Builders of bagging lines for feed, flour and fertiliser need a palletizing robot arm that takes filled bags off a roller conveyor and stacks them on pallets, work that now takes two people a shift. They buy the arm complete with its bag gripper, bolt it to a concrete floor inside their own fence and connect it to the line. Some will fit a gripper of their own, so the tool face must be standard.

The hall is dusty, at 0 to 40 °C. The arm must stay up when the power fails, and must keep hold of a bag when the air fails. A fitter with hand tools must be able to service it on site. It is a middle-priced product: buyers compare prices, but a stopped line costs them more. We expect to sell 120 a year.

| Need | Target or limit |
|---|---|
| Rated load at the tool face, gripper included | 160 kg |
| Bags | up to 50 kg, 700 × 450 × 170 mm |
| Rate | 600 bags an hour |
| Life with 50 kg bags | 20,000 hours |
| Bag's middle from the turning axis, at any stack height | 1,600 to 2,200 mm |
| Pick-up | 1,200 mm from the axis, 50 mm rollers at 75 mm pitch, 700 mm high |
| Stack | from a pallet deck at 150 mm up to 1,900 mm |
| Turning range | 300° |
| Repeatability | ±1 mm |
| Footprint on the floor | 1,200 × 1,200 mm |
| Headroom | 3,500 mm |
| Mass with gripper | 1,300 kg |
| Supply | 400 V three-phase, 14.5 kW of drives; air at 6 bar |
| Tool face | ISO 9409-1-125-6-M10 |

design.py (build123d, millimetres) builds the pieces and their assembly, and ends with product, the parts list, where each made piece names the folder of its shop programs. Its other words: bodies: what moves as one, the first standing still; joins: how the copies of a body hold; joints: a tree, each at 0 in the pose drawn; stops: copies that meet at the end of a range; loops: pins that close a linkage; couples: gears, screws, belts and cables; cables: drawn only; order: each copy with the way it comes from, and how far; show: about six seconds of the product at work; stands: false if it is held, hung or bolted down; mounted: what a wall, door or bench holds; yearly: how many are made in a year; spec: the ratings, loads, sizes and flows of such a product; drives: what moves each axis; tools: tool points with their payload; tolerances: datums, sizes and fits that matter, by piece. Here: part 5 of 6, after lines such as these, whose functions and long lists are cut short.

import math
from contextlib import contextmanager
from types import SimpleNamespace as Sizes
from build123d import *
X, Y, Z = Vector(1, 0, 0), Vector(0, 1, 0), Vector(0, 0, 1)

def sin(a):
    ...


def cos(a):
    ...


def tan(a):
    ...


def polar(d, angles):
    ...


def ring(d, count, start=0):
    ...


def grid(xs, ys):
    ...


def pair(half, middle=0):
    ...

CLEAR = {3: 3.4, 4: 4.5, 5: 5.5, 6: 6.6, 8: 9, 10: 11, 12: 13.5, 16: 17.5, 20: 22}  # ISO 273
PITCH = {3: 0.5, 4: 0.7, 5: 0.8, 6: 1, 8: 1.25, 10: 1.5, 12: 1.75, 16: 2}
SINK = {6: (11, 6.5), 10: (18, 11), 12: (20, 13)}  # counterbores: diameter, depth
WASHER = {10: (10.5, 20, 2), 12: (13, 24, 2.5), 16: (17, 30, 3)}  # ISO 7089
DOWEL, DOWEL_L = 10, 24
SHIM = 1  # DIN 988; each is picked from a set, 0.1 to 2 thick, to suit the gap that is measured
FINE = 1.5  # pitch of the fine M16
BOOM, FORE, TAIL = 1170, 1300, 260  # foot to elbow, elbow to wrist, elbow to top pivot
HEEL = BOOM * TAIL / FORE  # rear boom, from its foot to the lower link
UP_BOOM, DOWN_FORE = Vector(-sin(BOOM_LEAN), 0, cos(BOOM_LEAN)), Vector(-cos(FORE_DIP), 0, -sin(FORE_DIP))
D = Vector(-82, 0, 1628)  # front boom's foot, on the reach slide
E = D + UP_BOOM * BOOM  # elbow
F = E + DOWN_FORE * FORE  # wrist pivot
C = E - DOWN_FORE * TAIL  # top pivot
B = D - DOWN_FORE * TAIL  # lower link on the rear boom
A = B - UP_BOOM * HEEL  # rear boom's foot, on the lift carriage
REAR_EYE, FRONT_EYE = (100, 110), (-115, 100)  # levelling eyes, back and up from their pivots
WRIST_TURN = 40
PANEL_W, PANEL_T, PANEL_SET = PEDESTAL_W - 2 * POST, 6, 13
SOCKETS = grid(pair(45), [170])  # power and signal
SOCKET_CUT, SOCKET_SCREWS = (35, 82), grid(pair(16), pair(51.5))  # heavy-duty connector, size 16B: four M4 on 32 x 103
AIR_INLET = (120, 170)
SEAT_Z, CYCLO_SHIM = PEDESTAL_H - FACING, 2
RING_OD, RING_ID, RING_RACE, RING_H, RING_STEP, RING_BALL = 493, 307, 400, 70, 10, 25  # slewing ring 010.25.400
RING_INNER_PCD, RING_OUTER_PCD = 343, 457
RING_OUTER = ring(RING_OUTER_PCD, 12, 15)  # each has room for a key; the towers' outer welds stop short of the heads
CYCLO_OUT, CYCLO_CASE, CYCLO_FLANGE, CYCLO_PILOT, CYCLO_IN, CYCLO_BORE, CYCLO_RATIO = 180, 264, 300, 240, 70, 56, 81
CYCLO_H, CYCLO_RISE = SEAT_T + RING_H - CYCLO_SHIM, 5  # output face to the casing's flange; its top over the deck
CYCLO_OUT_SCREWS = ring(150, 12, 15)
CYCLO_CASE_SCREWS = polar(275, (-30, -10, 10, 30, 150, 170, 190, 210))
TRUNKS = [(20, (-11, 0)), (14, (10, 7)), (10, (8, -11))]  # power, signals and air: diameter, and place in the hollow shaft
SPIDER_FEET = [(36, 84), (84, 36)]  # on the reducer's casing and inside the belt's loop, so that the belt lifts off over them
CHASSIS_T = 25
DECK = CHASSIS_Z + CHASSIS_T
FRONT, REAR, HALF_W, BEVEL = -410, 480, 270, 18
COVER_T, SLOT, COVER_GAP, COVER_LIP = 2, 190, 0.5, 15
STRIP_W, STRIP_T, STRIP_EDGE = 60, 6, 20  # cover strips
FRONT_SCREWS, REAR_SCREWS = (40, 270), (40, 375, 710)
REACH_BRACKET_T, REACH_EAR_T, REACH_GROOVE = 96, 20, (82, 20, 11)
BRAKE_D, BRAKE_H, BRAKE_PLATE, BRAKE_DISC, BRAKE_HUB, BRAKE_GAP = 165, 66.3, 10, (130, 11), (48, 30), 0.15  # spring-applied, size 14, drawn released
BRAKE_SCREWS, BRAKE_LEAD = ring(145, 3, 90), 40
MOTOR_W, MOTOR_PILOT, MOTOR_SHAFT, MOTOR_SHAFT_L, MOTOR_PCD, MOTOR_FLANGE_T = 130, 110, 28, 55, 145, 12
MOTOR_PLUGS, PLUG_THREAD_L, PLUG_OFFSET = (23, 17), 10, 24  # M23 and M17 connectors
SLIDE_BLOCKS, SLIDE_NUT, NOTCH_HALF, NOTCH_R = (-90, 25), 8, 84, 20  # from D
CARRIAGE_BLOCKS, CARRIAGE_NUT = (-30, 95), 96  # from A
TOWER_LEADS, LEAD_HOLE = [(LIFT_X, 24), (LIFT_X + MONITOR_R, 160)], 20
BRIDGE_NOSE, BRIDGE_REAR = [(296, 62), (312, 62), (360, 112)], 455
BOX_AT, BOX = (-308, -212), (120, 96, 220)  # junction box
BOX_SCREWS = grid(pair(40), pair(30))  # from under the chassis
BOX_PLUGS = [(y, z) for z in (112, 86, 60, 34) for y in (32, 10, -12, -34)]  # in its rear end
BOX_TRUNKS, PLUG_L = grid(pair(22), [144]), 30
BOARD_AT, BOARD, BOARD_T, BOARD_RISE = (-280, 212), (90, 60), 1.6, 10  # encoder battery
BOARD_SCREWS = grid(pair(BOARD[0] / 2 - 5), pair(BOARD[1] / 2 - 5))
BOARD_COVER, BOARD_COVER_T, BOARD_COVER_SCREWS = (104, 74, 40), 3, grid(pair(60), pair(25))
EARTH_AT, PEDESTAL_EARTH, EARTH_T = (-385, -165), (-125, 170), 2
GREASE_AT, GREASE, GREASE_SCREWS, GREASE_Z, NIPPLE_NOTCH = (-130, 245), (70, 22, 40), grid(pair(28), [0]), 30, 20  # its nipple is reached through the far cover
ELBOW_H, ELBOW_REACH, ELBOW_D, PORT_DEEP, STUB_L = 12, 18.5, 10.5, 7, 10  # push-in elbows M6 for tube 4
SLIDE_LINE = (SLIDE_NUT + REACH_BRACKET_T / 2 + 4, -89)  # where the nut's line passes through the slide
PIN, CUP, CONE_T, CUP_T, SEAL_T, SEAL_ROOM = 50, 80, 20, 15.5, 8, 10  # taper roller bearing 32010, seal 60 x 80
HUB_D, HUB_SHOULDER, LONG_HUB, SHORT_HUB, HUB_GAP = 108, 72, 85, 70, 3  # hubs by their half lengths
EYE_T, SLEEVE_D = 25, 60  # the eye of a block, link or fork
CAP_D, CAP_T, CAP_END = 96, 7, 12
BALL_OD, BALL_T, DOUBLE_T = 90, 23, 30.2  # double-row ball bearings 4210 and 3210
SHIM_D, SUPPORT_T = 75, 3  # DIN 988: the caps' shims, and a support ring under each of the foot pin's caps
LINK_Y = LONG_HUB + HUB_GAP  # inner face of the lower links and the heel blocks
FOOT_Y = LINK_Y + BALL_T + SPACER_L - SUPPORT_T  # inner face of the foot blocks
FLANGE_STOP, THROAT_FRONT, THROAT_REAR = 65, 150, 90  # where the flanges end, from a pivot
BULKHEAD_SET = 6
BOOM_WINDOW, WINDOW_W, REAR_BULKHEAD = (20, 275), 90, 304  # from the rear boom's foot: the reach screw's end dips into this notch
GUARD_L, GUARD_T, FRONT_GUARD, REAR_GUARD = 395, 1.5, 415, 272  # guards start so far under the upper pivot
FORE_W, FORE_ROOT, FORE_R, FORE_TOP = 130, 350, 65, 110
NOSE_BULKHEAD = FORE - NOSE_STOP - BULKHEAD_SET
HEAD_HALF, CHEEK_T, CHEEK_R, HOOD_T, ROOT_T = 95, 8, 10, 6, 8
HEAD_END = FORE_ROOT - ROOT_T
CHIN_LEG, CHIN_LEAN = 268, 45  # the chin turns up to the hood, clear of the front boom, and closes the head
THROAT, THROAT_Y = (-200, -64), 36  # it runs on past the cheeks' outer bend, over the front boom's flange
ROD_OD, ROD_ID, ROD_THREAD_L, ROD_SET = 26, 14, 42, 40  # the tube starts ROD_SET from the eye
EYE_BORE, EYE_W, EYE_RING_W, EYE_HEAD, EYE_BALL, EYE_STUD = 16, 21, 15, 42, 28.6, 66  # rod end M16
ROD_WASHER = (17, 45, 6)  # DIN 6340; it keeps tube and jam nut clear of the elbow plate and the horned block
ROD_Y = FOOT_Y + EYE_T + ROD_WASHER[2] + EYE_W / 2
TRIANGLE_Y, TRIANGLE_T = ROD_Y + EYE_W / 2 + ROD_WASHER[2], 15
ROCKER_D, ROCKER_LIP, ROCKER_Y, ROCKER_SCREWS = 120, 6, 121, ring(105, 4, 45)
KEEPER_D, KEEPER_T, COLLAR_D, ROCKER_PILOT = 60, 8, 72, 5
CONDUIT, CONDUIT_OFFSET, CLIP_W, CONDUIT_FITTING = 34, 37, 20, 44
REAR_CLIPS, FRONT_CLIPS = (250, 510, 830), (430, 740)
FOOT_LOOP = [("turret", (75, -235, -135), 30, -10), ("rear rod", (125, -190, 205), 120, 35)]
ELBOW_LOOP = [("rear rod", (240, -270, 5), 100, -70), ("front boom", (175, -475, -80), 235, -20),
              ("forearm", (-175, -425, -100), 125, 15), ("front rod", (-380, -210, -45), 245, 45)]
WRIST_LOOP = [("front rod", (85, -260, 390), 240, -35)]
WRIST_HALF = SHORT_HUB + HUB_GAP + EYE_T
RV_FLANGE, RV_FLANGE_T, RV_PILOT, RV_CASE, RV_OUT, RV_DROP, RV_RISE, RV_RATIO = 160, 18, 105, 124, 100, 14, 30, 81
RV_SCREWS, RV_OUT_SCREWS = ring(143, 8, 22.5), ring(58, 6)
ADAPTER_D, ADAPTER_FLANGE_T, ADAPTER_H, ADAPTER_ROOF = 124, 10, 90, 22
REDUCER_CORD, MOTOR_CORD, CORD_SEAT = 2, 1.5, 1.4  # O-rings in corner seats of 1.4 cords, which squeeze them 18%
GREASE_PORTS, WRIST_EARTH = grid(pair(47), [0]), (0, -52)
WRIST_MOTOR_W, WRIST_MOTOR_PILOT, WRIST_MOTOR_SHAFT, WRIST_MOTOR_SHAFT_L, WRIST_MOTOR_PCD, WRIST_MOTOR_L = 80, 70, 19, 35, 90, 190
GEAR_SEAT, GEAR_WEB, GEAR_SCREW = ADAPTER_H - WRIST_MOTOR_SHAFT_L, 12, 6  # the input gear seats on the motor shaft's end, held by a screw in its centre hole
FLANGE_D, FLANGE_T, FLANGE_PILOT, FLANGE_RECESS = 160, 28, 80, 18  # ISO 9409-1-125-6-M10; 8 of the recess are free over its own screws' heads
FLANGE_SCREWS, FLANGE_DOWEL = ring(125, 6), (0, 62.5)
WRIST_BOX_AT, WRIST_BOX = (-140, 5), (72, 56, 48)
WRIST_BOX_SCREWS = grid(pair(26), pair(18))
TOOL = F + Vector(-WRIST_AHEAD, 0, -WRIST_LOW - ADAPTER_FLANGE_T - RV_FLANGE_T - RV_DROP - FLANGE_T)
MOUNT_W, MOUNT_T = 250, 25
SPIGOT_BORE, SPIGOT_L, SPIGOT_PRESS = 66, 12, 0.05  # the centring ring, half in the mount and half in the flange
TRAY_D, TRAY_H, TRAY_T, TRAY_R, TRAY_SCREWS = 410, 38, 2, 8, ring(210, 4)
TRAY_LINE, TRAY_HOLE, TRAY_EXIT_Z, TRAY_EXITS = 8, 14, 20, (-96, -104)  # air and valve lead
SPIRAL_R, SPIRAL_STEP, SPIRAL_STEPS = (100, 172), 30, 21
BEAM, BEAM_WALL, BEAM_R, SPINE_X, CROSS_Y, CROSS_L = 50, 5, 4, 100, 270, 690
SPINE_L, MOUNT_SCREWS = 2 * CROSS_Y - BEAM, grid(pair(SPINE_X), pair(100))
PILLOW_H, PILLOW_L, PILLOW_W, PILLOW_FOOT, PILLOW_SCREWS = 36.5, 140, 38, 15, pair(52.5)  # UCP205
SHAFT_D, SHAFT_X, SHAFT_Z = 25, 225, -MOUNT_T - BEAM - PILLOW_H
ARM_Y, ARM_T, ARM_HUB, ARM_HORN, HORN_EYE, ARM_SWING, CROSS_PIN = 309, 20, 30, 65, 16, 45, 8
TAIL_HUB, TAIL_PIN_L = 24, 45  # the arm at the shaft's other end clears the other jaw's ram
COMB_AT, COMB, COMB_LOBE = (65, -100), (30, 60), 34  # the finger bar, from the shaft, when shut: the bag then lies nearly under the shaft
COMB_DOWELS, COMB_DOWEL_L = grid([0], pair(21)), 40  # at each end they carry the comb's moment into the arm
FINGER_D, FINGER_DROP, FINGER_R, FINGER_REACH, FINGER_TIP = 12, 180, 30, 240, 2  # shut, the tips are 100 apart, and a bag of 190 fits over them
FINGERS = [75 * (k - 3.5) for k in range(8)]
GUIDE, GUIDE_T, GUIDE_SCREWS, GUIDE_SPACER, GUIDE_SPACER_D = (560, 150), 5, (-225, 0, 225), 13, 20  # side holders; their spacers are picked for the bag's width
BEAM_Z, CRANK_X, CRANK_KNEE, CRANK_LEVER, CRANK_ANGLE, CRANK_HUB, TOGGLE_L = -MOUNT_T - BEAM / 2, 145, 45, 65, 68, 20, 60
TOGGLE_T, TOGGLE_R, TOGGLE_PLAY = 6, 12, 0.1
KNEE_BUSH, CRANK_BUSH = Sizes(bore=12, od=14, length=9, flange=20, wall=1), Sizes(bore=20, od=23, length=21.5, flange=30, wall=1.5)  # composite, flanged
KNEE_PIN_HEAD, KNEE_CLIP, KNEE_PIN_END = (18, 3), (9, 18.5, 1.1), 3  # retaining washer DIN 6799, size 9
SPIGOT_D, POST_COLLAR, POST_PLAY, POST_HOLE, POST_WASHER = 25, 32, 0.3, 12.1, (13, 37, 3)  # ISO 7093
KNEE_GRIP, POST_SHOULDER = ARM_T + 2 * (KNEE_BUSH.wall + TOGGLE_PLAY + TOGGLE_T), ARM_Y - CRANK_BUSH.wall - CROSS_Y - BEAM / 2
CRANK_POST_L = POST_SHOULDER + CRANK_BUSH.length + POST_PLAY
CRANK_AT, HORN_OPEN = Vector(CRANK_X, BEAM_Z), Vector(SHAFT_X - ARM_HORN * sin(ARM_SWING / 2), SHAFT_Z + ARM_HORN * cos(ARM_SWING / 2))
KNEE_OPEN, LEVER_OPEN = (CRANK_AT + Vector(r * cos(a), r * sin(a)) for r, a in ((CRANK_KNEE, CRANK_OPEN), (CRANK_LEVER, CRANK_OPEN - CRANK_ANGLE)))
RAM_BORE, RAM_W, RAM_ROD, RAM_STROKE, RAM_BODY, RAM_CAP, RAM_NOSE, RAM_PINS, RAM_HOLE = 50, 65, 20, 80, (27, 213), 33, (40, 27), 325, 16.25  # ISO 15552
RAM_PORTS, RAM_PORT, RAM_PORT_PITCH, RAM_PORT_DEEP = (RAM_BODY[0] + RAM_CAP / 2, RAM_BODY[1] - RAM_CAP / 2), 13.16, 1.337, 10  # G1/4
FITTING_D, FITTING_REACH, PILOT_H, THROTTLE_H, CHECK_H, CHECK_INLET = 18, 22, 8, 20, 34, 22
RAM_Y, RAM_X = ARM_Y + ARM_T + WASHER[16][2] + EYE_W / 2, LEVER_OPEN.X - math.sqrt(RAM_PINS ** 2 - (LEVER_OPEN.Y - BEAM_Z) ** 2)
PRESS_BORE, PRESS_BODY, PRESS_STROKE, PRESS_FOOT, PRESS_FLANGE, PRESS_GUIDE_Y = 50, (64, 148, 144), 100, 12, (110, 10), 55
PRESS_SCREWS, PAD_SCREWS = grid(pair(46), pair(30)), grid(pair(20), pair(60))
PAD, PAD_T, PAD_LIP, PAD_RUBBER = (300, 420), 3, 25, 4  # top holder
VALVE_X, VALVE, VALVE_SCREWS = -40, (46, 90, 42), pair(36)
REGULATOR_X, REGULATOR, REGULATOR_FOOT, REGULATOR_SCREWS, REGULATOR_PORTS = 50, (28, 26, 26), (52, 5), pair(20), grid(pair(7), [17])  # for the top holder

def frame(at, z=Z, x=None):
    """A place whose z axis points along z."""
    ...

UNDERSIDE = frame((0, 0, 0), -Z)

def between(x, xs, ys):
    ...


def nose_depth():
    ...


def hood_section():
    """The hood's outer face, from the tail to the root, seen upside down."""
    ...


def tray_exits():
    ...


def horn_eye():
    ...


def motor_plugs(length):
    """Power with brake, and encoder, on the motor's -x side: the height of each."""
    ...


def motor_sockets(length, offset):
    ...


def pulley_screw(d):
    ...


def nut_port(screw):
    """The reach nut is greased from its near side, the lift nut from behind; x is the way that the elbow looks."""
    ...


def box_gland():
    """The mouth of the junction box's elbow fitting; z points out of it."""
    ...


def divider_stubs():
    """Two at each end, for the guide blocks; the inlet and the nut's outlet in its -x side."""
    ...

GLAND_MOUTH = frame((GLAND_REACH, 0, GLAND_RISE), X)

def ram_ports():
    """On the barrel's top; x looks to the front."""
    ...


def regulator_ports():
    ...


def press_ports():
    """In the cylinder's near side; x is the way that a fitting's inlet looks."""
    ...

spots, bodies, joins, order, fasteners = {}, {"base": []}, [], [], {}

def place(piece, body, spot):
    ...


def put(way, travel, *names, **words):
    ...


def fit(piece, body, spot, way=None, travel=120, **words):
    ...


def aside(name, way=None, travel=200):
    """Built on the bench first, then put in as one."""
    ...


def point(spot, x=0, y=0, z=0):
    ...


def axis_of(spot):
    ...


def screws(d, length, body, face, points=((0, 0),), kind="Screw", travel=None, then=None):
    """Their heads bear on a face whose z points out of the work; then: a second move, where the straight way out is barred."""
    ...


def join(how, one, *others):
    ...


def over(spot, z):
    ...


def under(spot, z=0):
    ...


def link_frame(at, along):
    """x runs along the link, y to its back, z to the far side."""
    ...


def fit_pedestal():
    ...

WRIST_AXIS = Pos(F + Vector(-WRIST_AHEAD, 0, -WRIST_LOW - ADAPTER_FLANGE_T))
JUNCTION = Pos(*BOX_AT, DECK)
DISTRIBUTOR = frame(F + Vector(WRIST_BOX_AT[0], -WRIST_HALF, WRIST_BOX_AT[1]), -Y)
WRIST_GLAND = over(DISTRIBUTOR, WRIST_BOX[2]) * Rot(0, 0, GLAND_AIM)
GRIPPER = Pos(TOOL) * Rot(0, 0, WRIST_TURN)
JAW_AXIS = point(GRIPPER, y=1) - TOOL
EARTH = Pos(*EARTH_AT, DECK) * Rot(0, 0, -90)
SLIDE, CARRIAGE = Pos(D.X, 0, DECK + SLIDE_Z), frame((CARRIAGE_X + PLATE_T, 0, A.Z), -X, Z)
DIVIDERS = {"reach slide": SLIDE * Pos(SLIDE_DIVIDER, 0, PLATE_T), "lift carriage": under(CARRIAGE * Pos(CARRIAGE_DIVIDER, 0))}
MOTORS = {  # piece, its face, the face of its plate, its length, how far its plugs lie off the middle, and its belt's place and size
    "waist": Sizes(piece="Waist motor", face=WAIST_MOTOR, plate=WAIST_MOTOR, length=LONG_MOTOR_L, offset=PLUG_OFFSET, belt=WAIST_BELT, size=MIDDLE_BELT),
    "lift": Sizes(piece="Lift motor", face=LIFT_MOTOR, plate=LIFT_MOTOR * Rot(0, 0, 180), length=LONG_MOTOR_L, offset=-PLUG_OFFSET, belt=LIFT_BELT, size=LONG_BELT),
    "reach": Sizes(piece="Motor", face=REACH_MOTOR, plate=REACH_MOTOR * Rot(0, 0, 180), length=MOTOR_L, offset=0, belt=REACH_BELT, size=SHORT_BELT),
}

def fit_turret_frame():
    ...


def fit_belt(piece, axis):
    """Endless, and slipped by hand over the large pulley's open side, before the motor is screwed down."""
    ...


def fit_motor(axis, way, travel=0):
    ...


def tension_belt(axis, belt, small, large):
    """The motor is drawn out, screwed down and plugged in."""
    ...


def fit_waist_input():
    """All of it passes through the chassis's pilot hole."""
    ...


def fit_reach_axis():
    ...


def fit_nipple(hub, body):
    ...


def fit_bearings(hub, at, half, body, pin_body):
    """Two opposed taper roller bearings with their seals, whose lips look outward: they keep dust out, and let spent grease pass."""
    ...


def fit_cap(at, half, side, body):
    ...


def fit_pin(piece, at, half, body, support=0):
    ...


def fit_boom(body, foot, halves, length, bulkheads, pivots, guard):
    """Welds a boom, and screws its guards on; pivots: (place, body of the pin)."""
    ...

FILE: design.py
def fit_arm():
    with aside("front boom", UP_BOOM, 200):
        fit_boom("front boom", D, ("Front boom half",) * 2, BOOM, [FLANGE_STOP + BULKHEAD_SET] * 2, [(D, "reach slide"), (E, "forearm")], FRONT_GUARD)
        for side in (-1, 1):
            fit("Seal sleeve", "reach slide", frame(D + Y * side * (LONG_HUB - SEAL_ROOM), Y * side), Y * side, 30)
    with aside("rear boom", UP_BOOM, 200):
        fit_boom("rear boom", A, ("Rear boom near", "Rear boom far"), HEEL + BOOM, (REAR_BULKHEAD, THROAT_FRONT + BULKHEAD_SET), [(A, "lift carriage"), (B, "lower link")], REAR_GUARD)
    fit_pin("Heel pin", A, LINK_Y + EYE_T, "lift carriage")
    for side in (-1, 1):
        with aside(f"lower link {side}", Z, 300):
            link = fit("Lower link", "lower link", frame(D + Y * side * (LINK_Y + EYE_T), Y * -side, -DOWN_FORE))
            seat = frame(D + Y * side * LINK_Y, Y * side)
            outer, _ = put(Y * -side, 30, place("Link bearing outer", "lower link", seat), place("Link bearing inner", "reach slide", seat))
            join("press", link, outer)
    fit_pin("Foot pin", D, FOOT_Y + EYE_T, "reach slide", SUPPORT_T)
    fit_pin("Heel pin", B, LINK_Y + EYE_T, "lower link")

    fore = link_frame(E, DOWN_FORE)
    up = point(fore, y=1) - E
    nose_seat, tail_seat = frame(F, Y, up), frame(C, Y, -DOWN_FORE)
    with aside("forearm", UP_BOOM, 300):
        near = fit("Forearm near", "forearm", over(fore, -FORE_W / 2))
        bulkhead = fit("Forearm bulkhead", "forearm", fore * frame((NOSE_BULKHEAD, nose_depth() / 2 - FORE_R, 0), -X), Y, FORE_W / 2)
        far = fit("Forearm far", "forearm", under(fore, FORE_W / 2), Y, FORE_W / 2)
        join("weld", bulkhead, near, far)
        nose = fit("Forearm hub", "forearm", nose_seat, -Y, 150)
        root = fit("Root plate", "forearm", fore * frame((HEAD_END, 0, 0), X), -DOWN_FORE, 30)
        join("weld", near, far, nose, root)
        join("weld", far, nose, root)
        cheeks = [fit("Cheek near", "forearm", over(fore, -HEAD_HALF), -Y, 100), fit("Cheek far", "forearm", under(fore, HEAD_HALF), Y, 100)]
        join("weld", root, *cheeks)
        (x0, y0), (x1, y1) = hood_section()[2:]
        slope = Vector(x1 - x0, y0 - y1, 0).normalized()
        hood = fit("Hood", "forearm", fore * frame(Vector(x0, -y0, 0) - slope * x0, slope.cross(Z), slope), up, 120)
        join("weld", hood, root, *cheeks)
        join("weld", fit("Chin", "forearm", fore * frame((0, 2 - FORE_R, 0), Y), -up, CHIN_LEG), root, hood, *cheeks)
        join("weld", fit("Throat plate", "forearm", fore * frame((0, THROAT_Y, 0), Y), -up, 120), *cheeks)
        tail = fit("Forearm hub", "forearm", tail_seat, -Y, 150)
        join("weld", tail, *cheeks)
        for cheek, side in zip(cheeks, (-1, 1)):
            join("weld", cheek, fit("Fork boss", "forearm", frame(E + Y * side * LINK_Y, Y * side), Y * side, 40))
        fit_bearings(tail, C, SHORT_HUB, "forearm", "rear boom")
        fit_bearings(nose, F, SHORT_HUB, "forearm", "wrist")
        for seat in (tail_seat, nose_seat):
            fit_nipple(seat, "forearm")
    fit_pin("Forearm pin", C, WRIST_HALF, "rear boom")
    fit("Elbow pin", "forearm", frame(E + Y * (LINK_Y + EYE_T - CAP_END), -Y), -Y, 280)
    fit_cap(E, LINK_Y + EYE_T, 1, "forearm")
    fit("Cap shim", "forearm", frame(E - Y * (LINK_Y + EYE_T), -Y), -Y, 60)
    fit("Elbow sleeve", "forearm", frame(E - Y * (LONG_HUB - SEAL_ROOM), -Y), -Y, 90)
    rocker = frame(E - Y * ROCKER_Y, -Y)
    with aside("elbow hub", -Y, 50):
        hub = fit("Elbow hub", "elbow plate", rocker)
        outer, _ = put(-Y, 60, place("Elbow bearing outer", "elbow plate", rocker), place("Elbow bearing inner", "forearm", rocker))
        join("press", hub, outer)
    fit("Pin shim", "forearm", over(rocker, DOUBLE_T - SHIM), -Y, 40)
    fit("Keeper", "forearm", over(rocker, DOUBLE_T), -Y, 40)
    screws(12, 30, "forearm", over(rocker, DOUBLE_T + KEEPER_T))
    fit("Bearing ring", "elbow plate", over(rocker, DOUBLE_T), -Y, 40)
    plate = frame(E - Y * TRIANGLE_Y, -Y)
    fit("Elbow plate", "elbow plate", plate, -Y, 40)
    screws(8, 30, "elbow plate", over(plate, TRIANGLE_T), ROCKER_SCREWS, "Button screw")


def fit_wrist():
    motor = over(WRIST_AXIS, ADAPTER_H)
    with aside("wrist", -X, 200):
        fit("Wrist bracket", "wrist", Pos(F))
        with aside("wrist drive", -Z, 330):
            fit("Motor adapter", "wrist", WRIST_AXIS)
            fit("Motor O-ring", "wrist", over(motor, -MOTOR_CORD / 2), Z, 10)
            fit("Grease nipple", "wrist", motor * Pos(*GREASE_PORTS[1]), Z, 12)
            fit("Vent screw", "wrist", motor * Pos(*GREASE_PORTS[0]), Z, 12)
            fit("Earth lug", "wrist", motor * Pos(*WRIST_EARTH), Z, 12)
            screws(6, 10, "wrist", over(motor, EARTH_T), [WRIST_EARTH])
            put(Z, 50, place("Wrist motor stator", "wrist", motor), place("Wrist motor rotor", "wrist rotor", motor))
            screws(6, 25, "wrist", over(motor, MOTOR_FLANGE_T), ring(WRIST_MOTOR_PCD, 4, 45))
            gear = fit("Wrist input gear", "wrist rotor", WRIST_AXIS, -Z, ADAPTER_H)
            screws(GEAR_SCREW, 25, "wrist rotor", under(WRIST_AXIS, GEAR_SEAT - GEAR_WEB), travel=ADAPTER_H)  # with threadlocker, tightened against the motor's brake
        fit("Reducer O-ring", "wrist", over(WRIST_AXIS, REDUCER_CORD / 2), -Z, 10)
        _, output = put(-Z, 100, place("Wrist reducer casing", "wrist", WRIST_AXIS), place("Wrist reducer output", "gripper", WRIST_AXIS * Rot(0, 0, WRIST_TURN)))
        screws(8, 50, "wrist", under(WRIST_AXIS, -RV_FLANGE_T), RV_SCREWS)  # right through the casting's floor, 2.7 diameters; 30 Nm
        flange_ = fit("Tool flange", "gripper", GRIPPER, -Z, 30)
        screws(10, 25, "gripper", under(GRIPPER, FLANGE_RECESS), RV_OUT_SCREWS)
        join("press", flange_, fit("Dowel 10x24", "gripper", GRIPPER * Pos(*FLANGE_DOWEL, -DOWEL_L / 2), -Z, 20))
        fit("Wrist distributor", "wrist", DISTRIBUTOR, -Y, 30)
        screws(5, 16, "wrist", over(DISTRIBUTOR, 7), WRIST_BOX_SCREWS)
        fit("Conduit elbow", "wrist", WRIST_GLAND, -Y, 20)
    fit_pin("Forearm pin", F, WRIST_HALF, "wrist")
    couples.append({"follows": "wrist motor", "drive": "wrist", "ratio": RV_RATIO, "between": [gear, output], "unit": True})


def eye(pivot, offset):
    return pivot + Vector(offset[0], -ROD_Y, offset[1])


def rod_frame(start, along):
    """z runs along the rod, x toward the conduit."""
    return frame(start, along, Y.cross(along))


def fit_rod(body, low, high, low_body, clips):
    """From the eye that is screwed to slide or wrist to the one that is bolted to the elbow plate."""
    along = (high - low).normalized()
    washer = ROD_WASHER[2]
    fit("Rod washer", low_body, frame(low + Y * (EYE_W / 2 + washer), -Y), -Y, 20)
    start, way = (low, along) if body == "rear rod" else (high, -along)
    with aside(body, [Y.cross(way) * 120, -Y * 300]):
        rod = fit(body.capitalize(), body, rod_frame(low + along * ROD_SET, along))
        for s in clips[::-1]:
            join("clamp", rod, fit("Conduit clip", body, rod_frame(start + way * s, way), -way, s + 20))
        for at, out, ball_body, kind, nut in ((low, -along, low_body, "Rod end", "Jam nut M16"), (high, along, "elbow plate", "Fine rod end", "Fine jam nut M16")):
            with aside(f"{body} end on {ball_body}", out, 40):
                end = frame(at, out, Y.cross(out))
                put(None, 0, place(kind, body, end), place(kind + " ball", ball_body, end))
                fit(nut, body, over(end, -ROD_SET), -out, 40)
    length, head = (55, "Screw") if low_body == "wrist" else (50, "Hex screw")  # on the slide, a low head passes inside the tower
    screws(16, length, low_body, frame(low - Y * EYE_W / 2, -Y), kind=head)
    fit("Rod washer", "elbow plate", frame(high - Y * EYE_W / 2, -Y), Z, 50)
    screws(16, 65, "elbow plate", frame(high - Y * (EYE_W / 2 + washer + TRIANGLE_T), -Y))
    fit("Lock nut M16", "elbow plate", frame(high + Y * EYE_W / 2, Y), Y, 23)


def fit_beam_nuts(faces):
    """Each nut draws a bush against the tube's far wall."""
    for piece, z, travel in (("Beam bush", BEAM_WALL - BEAM, 65), ("Washer M10", 0, 20), ("Lock nut M10", WASHER[10][2], 30)):
        put(axis_of(faces[0]), travel, *[place(piece, "gripper", over(face, z)) for face in faces])


def fit_gripper():
    beams = over(GRIPPER, -MOUNT_T - BEAM / 2)
    halves = [Rot(0, 0, 0), Rot(0, 0, 180)]
    with aside("gripper", -Z, 60):
        cross = fit("Cross beam", "gripper", beams * Pos(0, -CROSS_Y))
        spines = put(JAW_AXIS, 30, *[place("Spine", "gripper", beams * Pos(x, 0) * Rot(0, 0, 90)) for x in pair(SPINE_X)])
        for beam in (cross, fit("Cross beam", "gripper", beams * halves[1] * Pos(0, -CROSS_Y), JAW_AXIS, 30)):
            join("weld", beam, *spines)
        mount = fit("Gripper mount", "gripper", over(GRIPPER, -MOUNT_T), Z, 30)
        join("press", mount, fit("Centring ring", "gripper", over(GRIPPER, -SPIGOT_L / 2), Z, 20))
        screws(10, 80, "gripper", over(GRIPPER, -SINK[10][1]), MOUNT_SCREWS)
        fit_beam_nuts([under(GRIPPER * Pos(*p), -MOUNT_T - BEAM) for p in MOUNT_SCREWS])
        tray = fit("Cable tray", "gripper", GRIPPER, Z, 30)
        screws(5, 10, "gripper", over(GRIPPER, TRAY_T), TRAY_SCREWS, "Button screw")
        for wall in tray_exits():
            join("press", tray, fit("Tray grommet", "gripper", GRIPPER * wall, axis_of(GRIPPER * wall), 12))
        fit("Valve block", "gripper", VALVES, Z, 30)
        screws(5, 20, "gripper", over(VALVES, 14), grid(VALVE_SCREWS, [0]))
        fit("Holder regulator", "gripper", GRIPPER * REGULATOR_AT, Z, 30)
        screws(5, 10, "gripper", over(GRIPPER * REGULATOR_AT, REGULATOR_FOOT[1]), grid(REGULATOR_SCREWS, [0]), "Button screw")
        for turn, side in zip(halves, ("inner", "outer")):
            fit_jaw(GRIPPER * turn, side)
        for turn, side in zip(halves, ("inner", "outer")):
            fit_toggle(GRIPPER * turn, side)
            fit_ram(GRIPPER * turn, side)
    screws(10, 35, "gripper", under(GRIPPER, SINK[10][1] - MOUNT_T), FLANGE_SCREWS)
    press = over(GRIPPER, -MOUNT_T)
    put(-Z, 80, place("Press cylinder", "gripper", press), place("Press foot", "top holder", press))
    screws(8, 30, "gripper", under(press, -PRESS_FLANGE[1]), PRESS_SCREWS)
    for piece, port in zip(("Check valve", "Ram throttle"), press_ports()):
        fit(piece, "gripper", press * port, axis_of(press * port), 12)
    pad = over(press, -PRESS_BODY[2] - 1 - PRESS_FOOT - PAD_T)
    with aside("top holder", -Z, 40):
        join("glue", fit("Top holder", "top holder", pad * Rot(0, 0, 90)), fit("Holder facing", "top holder", over(pad, -PAD_RUBBER), -Z, 20))
    screws(6, 12, "top holder", under(pad), PAD_SCREWS, "Button screw")


VALVES, REGULATOR_AT = GRIPPER * Pos(VALVE_X, -CROSS_Y, -MOUNT_T), Pos(REGULATOR_X, -CROSS_Y, -MOUNT_T)


def jaw_frame(half):
    """On the finger shaft's middle, swung open; z points to the ram's side."""
    return half * frame((SHAFT_X, 0, SHAFT_Z), -Y) * Rot(0, 0, ARM_SWING)


def fit_jaw(half, side):
    body, jaw = side + " jaw", jaw_frame(half)
    along, comb = axis_of(jaw), jaw * Pos(*COMB_AT)
    out, up = point(jaw, 1) - jaw.position, point(jaw, y=1) - jaw.position
    feet = [under(half * Pos(SHAFT_X, y), -MOUNT_T - BEAM) for y in pair(CROSS_Y)]
    with aside(body, -Z, 60):
        shaft = fit("Finger shaft", body, jaw)
        for foot, way in zip(feet, (along, -along)):
            inner = frame(point(foot, z=PILLOW_H), -way, -Z)
            put(way, 90, place("Pillow block", "gripper", foot), place("Pillow block ring", body, inner))
            screws(6, 6, body, inner * frame((SHAFT_D / 2 + 6, 0, 15.5), X), kind="Set screw")
        arms = []
        for piece, way, length in (("Swing arm", 1, 2 * ARM_HUB), ("Tail arm", -1, TAIL_PIN_L)):
            arm = over(jaw, way * (ARM_Y + ARM_T / 2) - ARM_T / 2)
            arms.append(fit(piece, body, arm, along * way, 30))
            pin = fit(f"Dowel {CROSS_PIN}x{length}", body, arm * frame((-length / 2, 0, ARM_T / 2), X), -out, 70)
            join("press", pin, arms[-1], shaft)
        fit_knee_bushes(arms[0], body, jaw * Pos(*horn_eye(), ARM_Y))
    for foot in feet:
        screws(10, 80, "gripper", over(foot, PILLOW_FOOT), grid(PILLOW_SCREWS, [0]))
        fit_beam_nuts([under(foot * Pos(x, 0), -BEAM) for x in PILLOW_SCREWS])
    with aside(side + " comb", -up, 60):
        bar = fit("Finger bar", body, comb)
        put(-up, 50, *[place("Finger", body, over(comb, z)) for z in FINGERS])
        screws(8, 10, body, comb * frame((FINGER_D / 2 + 10, 0, 0), X), grid([0], FINGERS), "Set screw")
        holder = comb * frame((-COMB[0] / 2, 0, 0), -X, Z)
        put(-out, 20, *[place("Holder spacer", body, holder * Pos(x, 0)) for x in GUIDE_SCREWS])
        fit("Side holder", body, over(holder, GUIDE_SPACER), -out, 20)
        screws(6, 30, body, over(holder, GUIDE_SPACER + GUIDE_T), grid(GUIDE_SCREWS, [0]), "Button screw")
    for arm, way in zip(arms, (1, -1)):
        face = comb * frame((0, 0, way * (ARM_Y + ARM_T)), Z * way)
        for pin in put(axis_of(face), COMB_DOWEL_L + 5, *[place("Dowel 10x40", body, face * Pos(*p, -COMB_DOWEL_L)) for p in COMB_DOWELS]):
            join("press", pin, arm, bar)
        fit("Washer M12", body, face, axis_of(face), 20)
        screws(12, 45, body, over(face, WASHER[12][2]))


def fit_knee_bushes(piece, body, eye_):
    """One from each side of an eye, whose inner face is given."""
    for face in (under(eye_), over(eye_, ARM_T)):
        join("press", piece, fit("Knee bush", body, face, axis_of(face), KNEE_BUSH.length + 1))


def beside(half, at, y, along=X):
    """A place at x and z of the gripper, so far out on the ram's side; z points outward."""
    return half * frame((at.X, -y, at.Y), -Y, Vector(along.X, 0, along.Y))


def fit_beam_bolt(d, length, half, x, y):
    """Through a post and the cross beam; its head bears so far out. Washer and nut come in along the beam."""
    head, inside = beside(half, Vector(x, BEAM_Z), y), under(beside(half, Vector(x, BEAM_Z), CROSS_Y - BEAM / 2))
    way = [axis_of(inside) * 40, point(head, 2 * x) - head.position]
    screws(d, length, "gripper", head)
    fit(f"Washer M{d}", "gripper", inside, way)
    fit(f"Lock nut M{d}", "gripper", over(inside, WASHER[d][2]), way)


def fit_toggle(half, side):
    body, links, top = side + " crank", side + " links", CROSS_Y + BEAM / 2 + CRANK_POST_L
    crank = beside(half, CRANK_AT, ARM_Y, KNEE_OPEN - CRANK_AT)
    out = axis_of(crank)
    fit("Crank post", "gripper", beside(half, CRANK_AT, CROSS_Y + BEAM / 2), out, 60)
    with aside(body, out, 30):
        name = fit("Toggle crank", body, crank)
        join("press", name, fit("Crank bush", body, under(crank), -out, 25))
        fit_knee_bushes(name, body, crank * Pos(CRANK_KNEE, 0))
    fit("Large washer M12", "gripper", beside(half, CRANK_AT, top), out, 20)
    fit_beam_bolt(12, 110, half, CRANK_X, top + POST_WASHER[2])
    inner = beside(half, KNEE_OPEN, ARM_Y + (ARM_T - KNEE_GRIP) / 2, HORN_OPEN - KNEE_OPEN)
    along = point(inner, 1) - inner.position
    fit("Toggle link", links, inner, along, 110)
    fit("Toggle link", links, over(inner, KNEE_GRIP - TOGGLE_T), out, 20)
    for x, turn in ((0, 0), (TOGGLE_L, 180)):
        pin = fit("Toggle pin", links, inner * Pos(x, 0, KNEE_GRIP), out, KNEE_GRIP + 10)
        join("snap", fit("Toggle clip", links, inner * Pos(x, 0, -TOGGLE_PLAY - KNEE_CLIP[2]) * Rot(0, 0, turn), along * -cos(turn), 20), pin)


def ram_frame(half):
    """On the rear eye; z runs along the rod, x upward."""
    along = Vector(LEVER_OPEN.X - RAM_X, 0, LEVER_OPEN.Y - BEAM_Z)
    return half * frame((RAM_X, -RAM_Y, BEAM_Z), along, along.cross(Y))


def fit_ram(half, side):
    ram, rear, front = ram_frame(half), beside(half, Vector(RAM_X, BEAM_Z), RAM_Y), beside(half, LEVER_OPEN, RAM_Y)
    out = axis_of(rear)
    fit("Ram spacer", "gripper", over(rear, CROSS_Y + BEAM / 2 - RAM_Y), out, 60)
    fit("Washer M16", side + " crank", over(front, -EYE_W / 2 - WASHER[16][2]), out, 20)
    put(out, 60, place("Ram barrel", side + " ram", ram), place("Ram rod", side + " ram rod", ram), place("Ram ball", "gripper", ram), place("Ram ball", side + " crank", over(ram, RAM_PINS)))
    fit_beam_bolt(16, 140, half, RAM_X, RAM_Y + EYE_W / 2)
    screws(16, 45, side + " crank", over(front, EYE_W / 2))
    for piece, port in zip(("Check valve", "Ram throttle"), ram_ports()):
        fit(piece, side + " ram", ram * port, axis_of(ram * port), 12)


def fit_electrics_and_covers():
    fit("Junction box", "turret", JUNCTION, -Y, 120)
    screws(6, 35, "turret", under(JUNCTION, -CHASSIS_T), BOX_SCREWS)
    join("clamp", "Tower web-1", fit("Edge trim", "turret", spots["Tower web"][0], Z - X, 20))
    fit("Earth lug", "turret", EARTH, Z, 20)
    screws(6, 10, "turret", over(EARTH, EARTH_T))
    manifold = Pos(*GREASE_AT, DECK)
    fit("Grease manifold", "turret", manifold, Z, 30)
    screws(6, 50, "turret", over(manifold, GREASE[2]), GREASE_SCREWS)
    board = Pos(*BOARD_AT, DECK)
    put(Z, 20, *[place("Board standoff", "turret", board * Pos(*p)) for p in BOARD_SCREWS])
    fit("Battery board", "turret", over(board, BOARD_RISE), Z, 30)
    screws(3, 6, "turret", over(board, BOARD_RISE + BOARD_T), BOARD_SCREWS)
    fit("Battery cover", "turret", board, Z, 50)
    screws(5, 10, "turret", over(board, BOARD_COVER_T), BOARD_COVER_SCREWS, "Button screw")
    front, rear = frame((FRONT, 0, DECK), -X, Z), frame((REAR, 0, DECK), X, Z)
    fit("Front cover", "turret", frame((FRONT, 0, DECK), X), -X, 30)
    fit("Rear cover", "turret", frame((REAR, 0, DECK), -X, Z), X, 200)
    fit("Side cover near", "turret", frame((0, -HALF_W, DECK), Y), -Y, 120)
    fit("Side cover far", "turret", frame((0, HALF_W, DECK), -Y), Y, 120)
    for face, heights in ((front, FRONT_SCREWS), (rear, REAR_SCREWS)):
        screws(6, 8, "turret", face, grid(heights, [*pair(STRIP_EDGE, -SLOT), *pair(STRIP_EDGE, SLOT)]), "Button screw")


couples, stops, switch_tails, grease_mouths = [], [], {}, {}
socket_panel = fit_pedestal()
waist_pulley = fit_waist_input()
lift_belt, lift_pulley = fit_turret_frame()
waist_belt = fit_belt("Waist belt", "waist")
fit_reach_axis()
fit_arm()
tension_belt("waist", waist_belt, fit_motor("waist", [(0, 0, 30), (0, 200, 0)]), waist_pulley)
tension_belt("lift", lift_belt, fit_motor("lift", [(0, 0, 3), (0, -200, 0)]), lift_pulley)
couples.insert(0, {"follows": "waist input", "drive": "waist", "ratio": CYCLO_RATIO, "between": ["Waist reducer input-1", "Waist reducer casing-1"], "unit": True})
fit_wrist()
fit_rod("rear rod", eye(D, REAR_EYE), eye(E, REAR_EYE), "reach slide", REAR_CLIPS)
fit_rod("front rod", eye(F, FRONT_EYE), eye(E, FRONT_EYE), "wrist", FRONT_CLIPS)
fit_gripper()
fit_electrics_and_covers()


# ================================================================ cables and air
cables = []


def cable(d, *corners, finish="black rubber"):
    """Laid straight from corner to corner, with round bends; a name among the corners is the body that carries those after it."""
    points = []
    for corner in corners:
        if isinstance(corner, str):
            body = corner
        else:
            points.append((body, Vector(corner)))
    through = [(*points[0], points[1][1] - points[0][1])]
    for (_, a), (body, b), (_, c) in zip(points, points[1:], points[2:]):
        u, v = (b - a).normalized(), (c - b).normalized()
        back = 3.5 * d * tan(u.get_angle(v) / 2)
        through += [(body, b - u * back, u), (body, b + v * back, v)]
    through.append((*points[-1], points[-1][1] - points[-2][1]))
    cables.append({"d": d, "finish": finish, "through": [[body, at, way.normalized()] for body, at, way in through]})


def deck(*points):
    return [Vector(p) + Z * DECK for p in points]


def box_plug(k, x, plugs=BOX_PLUGS):
    """The last two corners of a lead that runs from x straight into the junction box."""
    y, z = plugs[k]
    return deck((x, BOX_AT[1] + y, z), (BOX_AT[0] + BOX[0] / 2 + PLUG_L, BOX_AT[1] + y, z))

def lay_turret_leads():
    inward, (upper, lower) = -axis_of(socket_panel), (z for _, z in BOX_PLUGS[:5:4])
    starts = [point(socket_panel, *at, -24) for at in SOCKETS] + [point(socket_panel, *AIR_INLET, -22)]
    for (d, (x, y)), start, rise, end, finish in zip(TRUNKS, starts, (420, 540, 480), ((1, BOX_TRUNKS), (0, BOX_TRUNKS), (3, BOX_PLUGS)), ("orange rubber", "black rubber", "blue plastic")):
        turn, plug = box_plug(end[0], x, end[1])
        cable(d, "base", start, start + inward * 110, (x, y, rise), "turret", (x, y, turn.Z), turn, plug, finish=finish)

    waist, lift, reach = ([point(m.face, -MOTOR_W / 2 - PLUG_L, m.offset, z) - Z * DECK for z in motor_plugs(m.length)] for m in MOTORS.values())
    front, middle, rear = -84, -68, -52  # three lanes through the bed's windows
    power = lambda *corners: cable(11, "turret", *corners, finish="orange rubber")
    encoder = lambda *corners: cable(7, "turret", *corners)
    lead = lambda *corners: cable(4, "turret", *corners, finish="grey rubber")
    power(*deck(waist[0], waist[0] - X * 64, (middle, waist[0].Y, upper)), *box_plug(1, middle))
    encoder(*deck(waist[1], waist[1] - X * 40, (0, 244, 300), (rear, 244, 140), (rear, 244, lower)), *box_plug(7, rear))
    power(*deck(lift[0], (62, -236, lift[0].Z), (62, -236, 60), (-20, -236, 60)), *box_plug(9, -100))
    encoder(*deck(lift[1], (36, -214, lift[1].Z), (36, -214, 60), (-20, -214, 60)), *box_plug(8, -100))
    power(*deck(reach[0]), *box_plug(4, reach[0].X))
    encoder(*deck(reach[1]), *box_plug(5, reach[1].X))
    battery = Vector(*BOARD_AT, BOARD_RISE + BOARD_T + 4) + X * (BOARD[0] / 2 - 3)
    lead(*deck(battery, battery + X * 40, (-180, 175, lower), (front, 175, lower)), *box_plug(6, front))

    tails = {name: at - Z * DECK for name, at in switch_tails.items()}
    for name, lane, k in (("slide out", front, 0), ("slide in", rear, 2)):
        x, y, _ = tails[name]
        lead(*deck(tails[name], (x, y, upper), (lane, y, upper)), *box_plug(k, lane))
    lead(*deck(tails["waist"]), *box_plug(15, tails["waist"].X))
    outside = -HALF_W + 9  # five leads run forward between the lift motor's feet and the cover
    boom, low, high, belt = (tails[name] for name in ("boom", "carriage low", "carriage high", "belt"))
    (brake_x, brake_z), (_, belt_z) = TOWER_LEADS
    brake = Vector(brake_x, -BRAKE_D / 2, BRAKE_LEAD - CHASSIS_T)
    for corners, x, z, (bend, end), k in (([boom, (boom.X, -230, boom.Z), (318, outside, 720)], 318, 72, (-110, -160), 10),
                                          ([low, (low.X, outside, low.Z)], low.X, 60, (-130, -180), 11),
                                          ([high, (high.X, outside, high.Z), (350, outside, 700)], 350, 48, (15, -50), 12),
                                          ([belt, (belt.X, 0, belt_z), (belt.X, outside, belt_z)], belt.X, 36, (-10, -65), 13),
                                          ([brake, (brake_x, -120, brake.Z), (brake_x, -160, brake_z)], brake_x, brake_z, (-30, -80), 14)):
        lead(*deck(*corners, (x, outside, z), (bend, outside, z)), *box_plug(k, end))


def lay_conduit():
    """Wrist motor, encoder, valve lead and air, in a highly flexible corrugated conduit. Only its two elbow fittings and the clips on the rods hold it;
    between them a service loop hangs free at the foot, at the elbow and at the wrist, each with slack for both slides' whole strokes."""
    start, end = JUNCTION * box_gland(), WRIST_GLAND * GLAND_MOUTH
    clips = lambda body, origin, way, places: [[body, point(rod_frame(origin + way * s, way), CONDUIT_OFFSET), way] for s in places]
    loop = lambda pivot, points: [[body, pivot + Vector(at), Vector(cos(up) * cos(far), sin(far), sin(up) * cos(far))] for body, at, up, far in points]
    cables.append({"d": CONDUIT, "finish": "black plastic", "through": [
        ["turret", start.position, axis_of(start)], *loop(D, FOOT_LOOP),
        *clips("rear rod", eye(D, REAR_EYE), UP_BOOM, REAR_CLIPS), *loop(E, ELBOW_LOOP),
        *clips("front rod", eye(E, FRONT_EYE), DOWN_FORE, FRONT_CLIPS), *loop(F, WRIST_LOOP),
        ["wrist", end.position, -axis_of(end)]]})


def lay_wrist_leads():
    length, height, depth = WRIST_BOX
    for y, x, out, finish in zip(pair(12)[::-1], pair(14)[::-1], (28, 42), ("orange rubber", "black rubber")):
        start, plug = point(DISTRIBUTOR, -length / 2 - 14, y, depth / 2 + 6), point(WRIST_AXIS, x, 0, ADAPTER_H + WRIST_MOTOR_L + 16)
        cable(7, "wrist", start, start - X * out, (start.X - out, start.Y, plug.Z + 28), plug + Z * 28, plug, finish=finish)
    on_gripper = lambda *points: [point(GRIPPER, *p) for p in points]
    inner, outer = pair(VALVE[0] / 2, -CROSS_Y)[::-1]  # the valve block's faces
    station = lambda k, y, z: Vector(VALVE_X + 18 * k, y, z)
    for x, z, exit_angle, wall, k, finish in zip(pair(10), (18, 9), TRAY_EXITS, tray_exits(), (1, -1), ("blue plastic", "grey rubber")):
        start = point(DISTRIBUTOR, x, -height / 2 - 14, depth / 2 + 6)
        last = exit_angle + WRIST_TURN - 720 + SPIRAL_STEP / 2  # clockwise and outward; at the ends of the range it has 1.3 and 2.3 turns
        angles = [last + SPIRAL_STEP * n for n in range(SPIRAL_STEPS, -1, -1)]
        spiral = [TOOL + Vector(*polar(2 * between(a, (last, angles[0]), SPIRAL_R[::-1]), [a])[0], z) for a in angles]
        landing = spiral[0] + Vector(start.X - spiral[0].X, start.Y - spiral[0].Y) / 4
        cable(TRAY_LINE, "wrist", start, start - Z * (48 - z), landing, *spiral[:len(spiral) // 2], "gripper", *spiral[len(spiral) // 2:],
              *on_gripper(point(wall, z=-33), point(wall, z=12), station(k, inner, 10)), finish=finish)
    tube = lambda *corners: cable(6, "gripper", *on_gripper(*corners), finish="blue plastic")
    supply, reduced = (point(REGULATOR_AT * port, z=STUB_L) for port in regulator_ports())
    tube(station(0, inner, supply.Z), station(0, -222, supply.Z), (supply.X, -222, supply.Z), supply)
    upper, lower = (Pos(0, 0, -MOUNT_T) * port for port in press_ports())
    for start, y, x, port, height in ((reduced, -170, reduced.X, upper, CHECK_INLET), (station(0, inner, -18), -215, -66, lower, PILOT_H)):
        mouth = point(port, FITTING_REACH, 0, height)
        tube(start, (start.X, y, start.Z), (x, y, mouth.Z), (x, mouth.Y, mouth.Z), mouth)
    branch, pilot = point(lower, -FITTING_REACH, 0, PILOT_H), point(upper, FITTING_REACH, 0, PILOT_H)
    cable(4, "gripper", *on_gripper(branch, branch + X * 22, pilot + X * 22, pilot), finish="blue plastic")
    for turn, name in ((0, "inner ram"), (180, "outer ram")):
        on_ram = lambda along, height, inward=0: point(ram_frame(GRIPPER * Rot(0, 0, turn)), RAM_W / 2 + height, -inward, along)
        rear, front = RAM_PORTS
        if name == "inner ram":
            ways = [[station(1, outer, 3), station(1, -RAM_Y, 3)], [station(1, outer, 13), station(1, -316, 13), (16, -316, 13), (62, -RAM_Y, -4)], [station(1, outer, -12), station(1, -320, -12)]]
        else:  # under the tray, beside a spine
            ways = [[station(-1, outer, 0), station(-1, -320, 0), (-141, -320, -4), (-141, 200, -10), (10, 200, -10), (10, RAM_Y, -4)],
                    [station(-1, outer, 10), station(-1, -320, 10), (-150, -320, 8), (-150, -200, -10), (-150, 220, -10), (-60, 285, -10)],
                    [station(-1, outer, -12), station(-1, -310, -12), (-132, -310, -12), (-132, 190, -12), (20, 190, -18), (20, 320, -12)]]
        mouth = front + FITTING_REACH
        cable(6, "gripper", *on_gripper(*ways[0]), name, on_ram(rear + 90, CHECK_INLET), on_ram(rear + FITTING_REACH, CHECK_INLET), finish="blue plastic")
        cable(6, "gripper", *on_gripper(*ways[1]), name, on_ram(mouth + 60, PILOT_H), on_ram(mouth, PILOT_H), finish="blue plastic")
        cable(4, "gripper", *on_gripper(*ways[2]), name, on_ram(rear + 70, 20, 22), on_ram(rear + 70, -1, 22), finish="grey rubber")
        cable(4, name, on_ram(front - FITTING_REACH, PILOT_H), on_ram(rear + FITTING_REACH, PILOT_H), finish="blue plastic")


def lay_earth():
    lug, plug = point(socket_panel, PEDESTAL_EARTH[0] + 24, PEDESTAL_EARTH[1], -PANEL_T - 2.5), point(socket_panel, SOCKETS[0][0] - SOCKET_CUT[0] / 2 + 1, SOCKETS[0][1], -16)
    cable(4, "base", lug, point(socket_panel, PEDESTAL_EARTH[0] + 36, PEDESTAL_EARTH[1], -PANEL_T - 2.5), point(socket_panel, SOCKETS[0][0] - 30, SOCKETS[0][1], -16), plug, finish="green plastic")
    lug = point(EARTH, 24, 0, 2.5)
    cable(4, "turret", lug, lug - Y * 16, *deck((lug.X, BOX_AT[1] - 10, 40), (BOX_AT[0] - BOX[0] / 2, BOX_AT[1] - 10, 40)), finish="green plastic")
    motor = over(WRIST_AXIS, ADAPTER_H)
    lug, side = point(motor * Pos(*WRIST_EARTH), 24, 0, 2.5), 1 - WRIST_MOTOR_W / 2
    cable(4, "wrist", lug, lug + X * 18, point(motor, 42, side - 19, 100), point(motor, 15, side - 19, 135), point(motor, 15, side, 135), finish="green plastic")


def lay_grease():
    """The manifold feeds the slewing ring and, by loops that roll with the strokes, the dividers on the two slides."""
    line = lambda *corners: cable(4, *corners, finish="white plastic")
    outlet = lambda x, y=GREASE_AT[1] - GREASE[1] / 2 - STUB_L: Vector(GREASE_AT[0] + x, y, DECK + GREASE_Z)
    slide, carriage = ([point(DIVIDERS[body] * stub, z=STUB_L) for stub in divider_stubs()] for body in DIVIDERS)
    ring_port = grease_mouths["ring"]
    line("turret", outlet(16), outlet(16, 190), (ring_port.X, 190, ring_port.Z), ring_port)

    nut, near_rear, far_front, far_rear, near_front, inlet = slide
    level, loop, ahead = nut.Z, 205, D.X + SLIDE_NUT - REACH_BRACKET_T / 2  # two lines pass in front of the bracket's screws
    line("turret", outlet(-16), outlet(-16, loop), *deck((-190, loop, 110), (-300, loop, 110), (-300, loop, 300)), "reach slide", (D.X - 135, loop, level + 10), (D.X - 135, 104, level + 10), (ahead, 104, level + 10), (ahead, inlet.Y, level), inlet)
    hole, mouth = point(SLIDE, *SLIDE_LINE), grease_mouths["reach nut"]
    line("reach slide", nut, (nut.X, hole.Y, level), (mouth.X, hole.Y, hole.Z - 9), mouth + Z * 9, mouth)
    for side, to_rear, corners in ((-1, near_rear, [near_front, (ahead, near_front.Y, level), (ahead, -93, level)]), (1, far_rear, [far_front, (far_front.X, 93, level)])):
        front, rear = (grease_mouths["reach slide", side, x] for x in SLIDE_BLOCKS)
        line("reach slide", *corners, (front.X, side * 93, level), (front.X, front.Y, level), front)
        line("reach slide", to_rear, (to_rear.X + 2, rear.Y, level + 3), (rear.X, rear.Y, level + 3), rear)

    inlet, nut = carriage[4:]
    level, back = inlet.Z - 16, BRIDGE_REAR + 8
    line("turret", outlet(0), outlet(0, 165), *deck((-60, 165, 6), (70, 165, 6), (130, 108, 6), (back, 108, 6)), (back, 108, A.Z + 230), (back, inlet.Y, A.Z + 230),
         "lift carriage", (back, inlet.Y, level), (inlet.X, inlet.Y, level), inlet)
    mouth = grease_mouths["lift nut"]
    line("lift carriage", nut, (nut.X, nut.Y, level), (440, nut.Y, level), (440, nut.Y, mouth.Z), (mouth.X, -40, mouth.Z), mouth)
    for side, stubs in zip((1, -1), (carriage[:2], carriage[2:4])):
        for z, stub in zip(CARRIAGE_BLOCKS, stubs):
            mouth = grease_mouths["lift carriage", side, z]
            line("lift carriage", stub, (mouth.X, mouth.Y, stub.Z), mouth)


lay_turret_leads()
lay_conduit()
lay_wrist_leads()
lay_earth()
lay_grease()


def copies(name, part):
    return [spot * part for spot in spots[name]]


# ================================================================ materials, finishes and catalogue data
WHITE, VIOLET, BLUE, RED, BLACKED = "#d9d6d0 paint", "#5b5494 paint", "#2b3fb8 paint", "#c8324a paint", "blackened steel"
MILD, STRONG, SHEET, C45, ALLOY, STAINLESS = "mild steel S235", "structural steel S355", "steel DC01", "steel C45", "alloy steel 42CrMo4", "stainless steel 304"
LIGHT, SECTION, CAST, FORMED, RUBBER = "aluminium 6061-T6", "aluminium 6063-T6", "aluminium A356", "aluminium 5052-H32", "rubber NBR"


def made(material, finish, *names):
    return {name: {"folder": name.lower().replace(" ", "_"), "material": material, "finish": finish} for name in names}


def tapped(points, d, depth, face=0, pitch=None, male=False):
    face = Pos(0, 0, face) if isinstance(face, (int, float)) else face
    return [{"male": male, "d": d, "pitch": pitch or PITCH[d], "from": point(face, *p), "to": point(face, *p, -depth)} for p in points]


def stud(d, z0, z1, pitch=None):
    return tapped([(0, 0)], d, z1 - z0, z1, pitch, True)


def bought(name, grams, finish="steel", material="steel", **words):
    return {"bought": name, "grams": grams, "finish": finish, "material": material, **words}


def pulley_thread(bore):
    return tapped([(0, 0)], 6, 12, pulley_screw(bore + 24))


def socket_threads(motor):
    return [thread for face, d in zip(motor_sockets(motor.length, motor.offset), MOTOR_PLUGS) for thread in tapped([(0, 0)], d, PLUG_THREAD_L + 2, face, 1)]


def nut_threads(screw):
    return tapped([(0, 0)], screw.d, screw.nut_l, screw.nut_l - screw.flange_t, screw.lead) + tapped([(0, 0)], 6, PORT_DEEP, nut_port(screw))


def end_thread(z, d=8):
    return tapped([(0, 0)], d, 19, frame((0, 0, z), -Z))


def plain(item):
    if isinstance(item, dict):
        return {name: plain(value) for name, value in item.items()}
    if isinstance(item, (list, tuple, Vector)):
        return [plain(value) for value in item]
    return round(item, 4) if isinstance(item, float) else item


def joint(name, kind, on, moves, at, axis, span=None):
    return {"name": name, "type": kind, "on": on, "moves": moves, "at": at, "axis": axis, **({"range": span} if span else {})}


def gripper_joints():
    for turn, side in ((0, "inner"), (180, "outer")):
        half = GRIPPER * Rot(0, 0, turn)
        ram = ram_frame(half)
        yield joint(side + " ram pivot", "hinge", "gripper", side + " ram", ram.position, JAW_AXIS)
        yield joint(side + " ram", "slide", side + " ram", side + " ram rod", ram.position, axis_of(ram), (0, RAM_STROKE))
        yield joint(side + " crank", "hinge", "gripper", side + " crank", beside(half, CRANK_AT, ARM_Y).position, JAW_AXIS)
        yield joint(side + " knee", "hinge", side + " crank", side + " links", beside(half, KNEE_OPEN, ARM_Y).position, JAW_AXIS)
        yield joint(side + " jaw", "hinge", "gripper", side + " jaw", jaw_frame(half).position, JAW_AXIS)


RING = (f"slewing ring 010.25.400, preloaded, sealed, drilled to order: outer ring 12 x M16, 30 deep, evenly on {RING_OUTER_PCD}, and a grease port M6 in that face, 10 degrees from a hole; "
        f"inner ring 12 x {CLEAR[16]}, counterbored, evenly on {RING_INNER_PCD}")
WAIST_REDUCER, WRIST_REDUCER = "hollow cycloidal reducer 1:81, 2,000 Nm", "two-stage cycloidal reducer 1:81, 410 Nm"
MOTOR, LEFT_MOTOR, RIGHT_MOTOR, SMALL_MOTOR = (f"AC servo motor {size}, thermal protector, brake 24 V, absolute encoder"
                                               for size in ("130, 400 V 3.5 kW", "130, 400 V 5 kW, plugs left", "130, 400 V 5 kW, plugs right", "80, 400 V 1 kW"))
REACH_SET = "high-load ball screw 40 x 10, 517 long, ends machined, high-speed nut of eight turns with scrapers, Ca 110 kN, dn 150,000"
LIFT_SET = "high-load ball screw 50 x 16, 835 long, ends machined, nut with scrapers, Ca 110 kN"
FIXED, LIFT_FIXED = (f"flanged screw support bearing unit, 60 degree {size}, sealed" for size in ("set of three 30 x 72, Ca 110 kN", "pair 40 x 90, Ca 113 kN"))
SCREW_BRAKE, PILLOW = "spring-applied brake 60 Nm, 24 V 50 W, bore 25 with keyway", "pillow block bearing UCP205"
RAM, PRESS = "ISO 15552 air cylinder 50 x 80, adjustable air cushions at both ends, with spherical eyes and reed switches", "guided air cylinder 50 x 100"

pieces = {
    **made(MILD, "#6c6a7c paint", "Floor plate"),
    **made(MILD, VIOLET, "Post", "Top plate", "Panel", "Socket panel", "Door panel", "Brace", "Waist cam"),
    **made(STRONG, VIOLET, "Stop post", "Turntable seat"),
    **made(SHEET, VIOLET, "Door"),
    **made(MILD, WHITE, "Chassis", "Stop dog", "Bed web", "Bed tie", "Bearer rib", "Reach rail bar", "Tower web", "Sensor tab", "Lift rail bar", "Buffer post", "Motor foot", "Lift motor foot", "Front strip", "Rear strip",
           "Front boom half", "Rear boom near", "Rear boom far", "Boom bulkhead", "Boom hub", "Fork boss", "Lower link", "Forearm near", "Forearm far", "Forearm bulkhead", "Forearm hub", "Root plate",
           "Cheek near", "Cheek far", "Hood", "Chin", "Throat plate", "Elbow plate", "Elbow hub", "Rear rod", "Front rod"),
    **made(STRONG, WHITE, "Bridge", "Front bearer", "Tail bearer"),
    **made(STRONG, BLACKED, "Crown", "Slide plate", "Reach bracket"),
    **made(SHEET, BLACKED, "Reducer shim"),
    **made(SHEET, WHITE, "Side cover near", "Side cover far", "Rear cover", "Front cover", "Screw cover"),
    **made(SHEET, BLUE, "Boom guard"),
    **made(MILD, BLACKED, "Hollow shaft", "Seat plate", "Support rod", "Hatch lid", "End washer", "Motor plate", "Carriage plate",
           "Foot block", "Horned block", "Heel block", "Bearing ring", "Keeper"),
    **made(C45, WHITE, "Pivot cap"),
    **made(C45, BLACKED, "Seal sleeve", "Elbow sleeve", "Tool flange", "Centring ring", "Finger shaft", "Crank post"),
    **made(STRONG, BLACKED, "Toggle crank", "Toggle link"),
    **made(ALLOY, "steel", "Heel pin", "Foot pin", "Elbow pin", "Forearm pin"),
    **made(CAST, WHITE, "Wrist bracket"),
    **made(LIGHT, "aluminium", "Nut bracket", "Motor adapter", "Finger bar", "Ram spacer", "Holder spacer"),
    **made(LIGHT, BLUE, "Gripper mount"),
    **made(FORMED, BLUE, "Cable tray"),
    **made(RUBBER, "black rubber", "Holder facing"),
    **made(LIGHT, RED, "Swing arm", "Tail arm"),
    **made(SECTION, "aluminium", "Spine", "Cross beam"),
    **made(STAINLESS, "stainless steel", "Finger"),
    **made(LIGHT, "aluminium", "Side holder"),
    **made(FORMED, "aluminium", "Top holder"),
    **made(STAINLESS, "stainless steel", "Beam bush"),
    **made("FR4", "green plastic", "Battery board"),
    "Stop sleeve": bought("polyurethane buffer sleeve 48.5 x 80 x 70", 260, "black rubber", "rubber"),
    "Base socket": bought("heavy-duty modular socket, size 16B, keyed, with cable clamp", 320, "grey paint", "aluminium"),
    "Air inlet": bought("bulkhead air coupling M16 x 1.5", 60, "brass", "brass", threads=stud(16, -22, 0, FINE)),
    "Slewing ring inner": bought(RING, 22000, VIOLET),
    "Slewing ring outer": bought(RING, 24000, VIOLET, threads=tapped(RING_OUTER, 16, 30, RING_H)),
    "Waist reducer output": bought(WAIST_REDUCER, 13000, threads=tapped(CYCLO_OUT_SCREWS, 12, 22, UNDERSIDE)),
    "Waist reducer casing": bought(WAIST_REDUCER, 24000, BLACKED, threads=tapped(CYCLO_CASE_SCREWS, 12, 22, CYCLO_H) + tapped(SPIDER_FEET, 8, 20, DECK + CYCLO_RISE - SEAT_Z)),
    "Waist reducer input": bought(WAIST_REDUCER, 2300),
    "Wrist reducer casing": bought(WRIST_REDUCER, 2600, BLACKED),
    "Wrist reducer output": bought(WRIST_REDUCER, 3300, threads=tapped(RV_OUT_SCREWS, 10, 18, frame((0, 0, -RV_FLANGE_T - RV_DROP), -Z))),
    "Wrist input gear": bought(WRIST_REDUCER, 380),
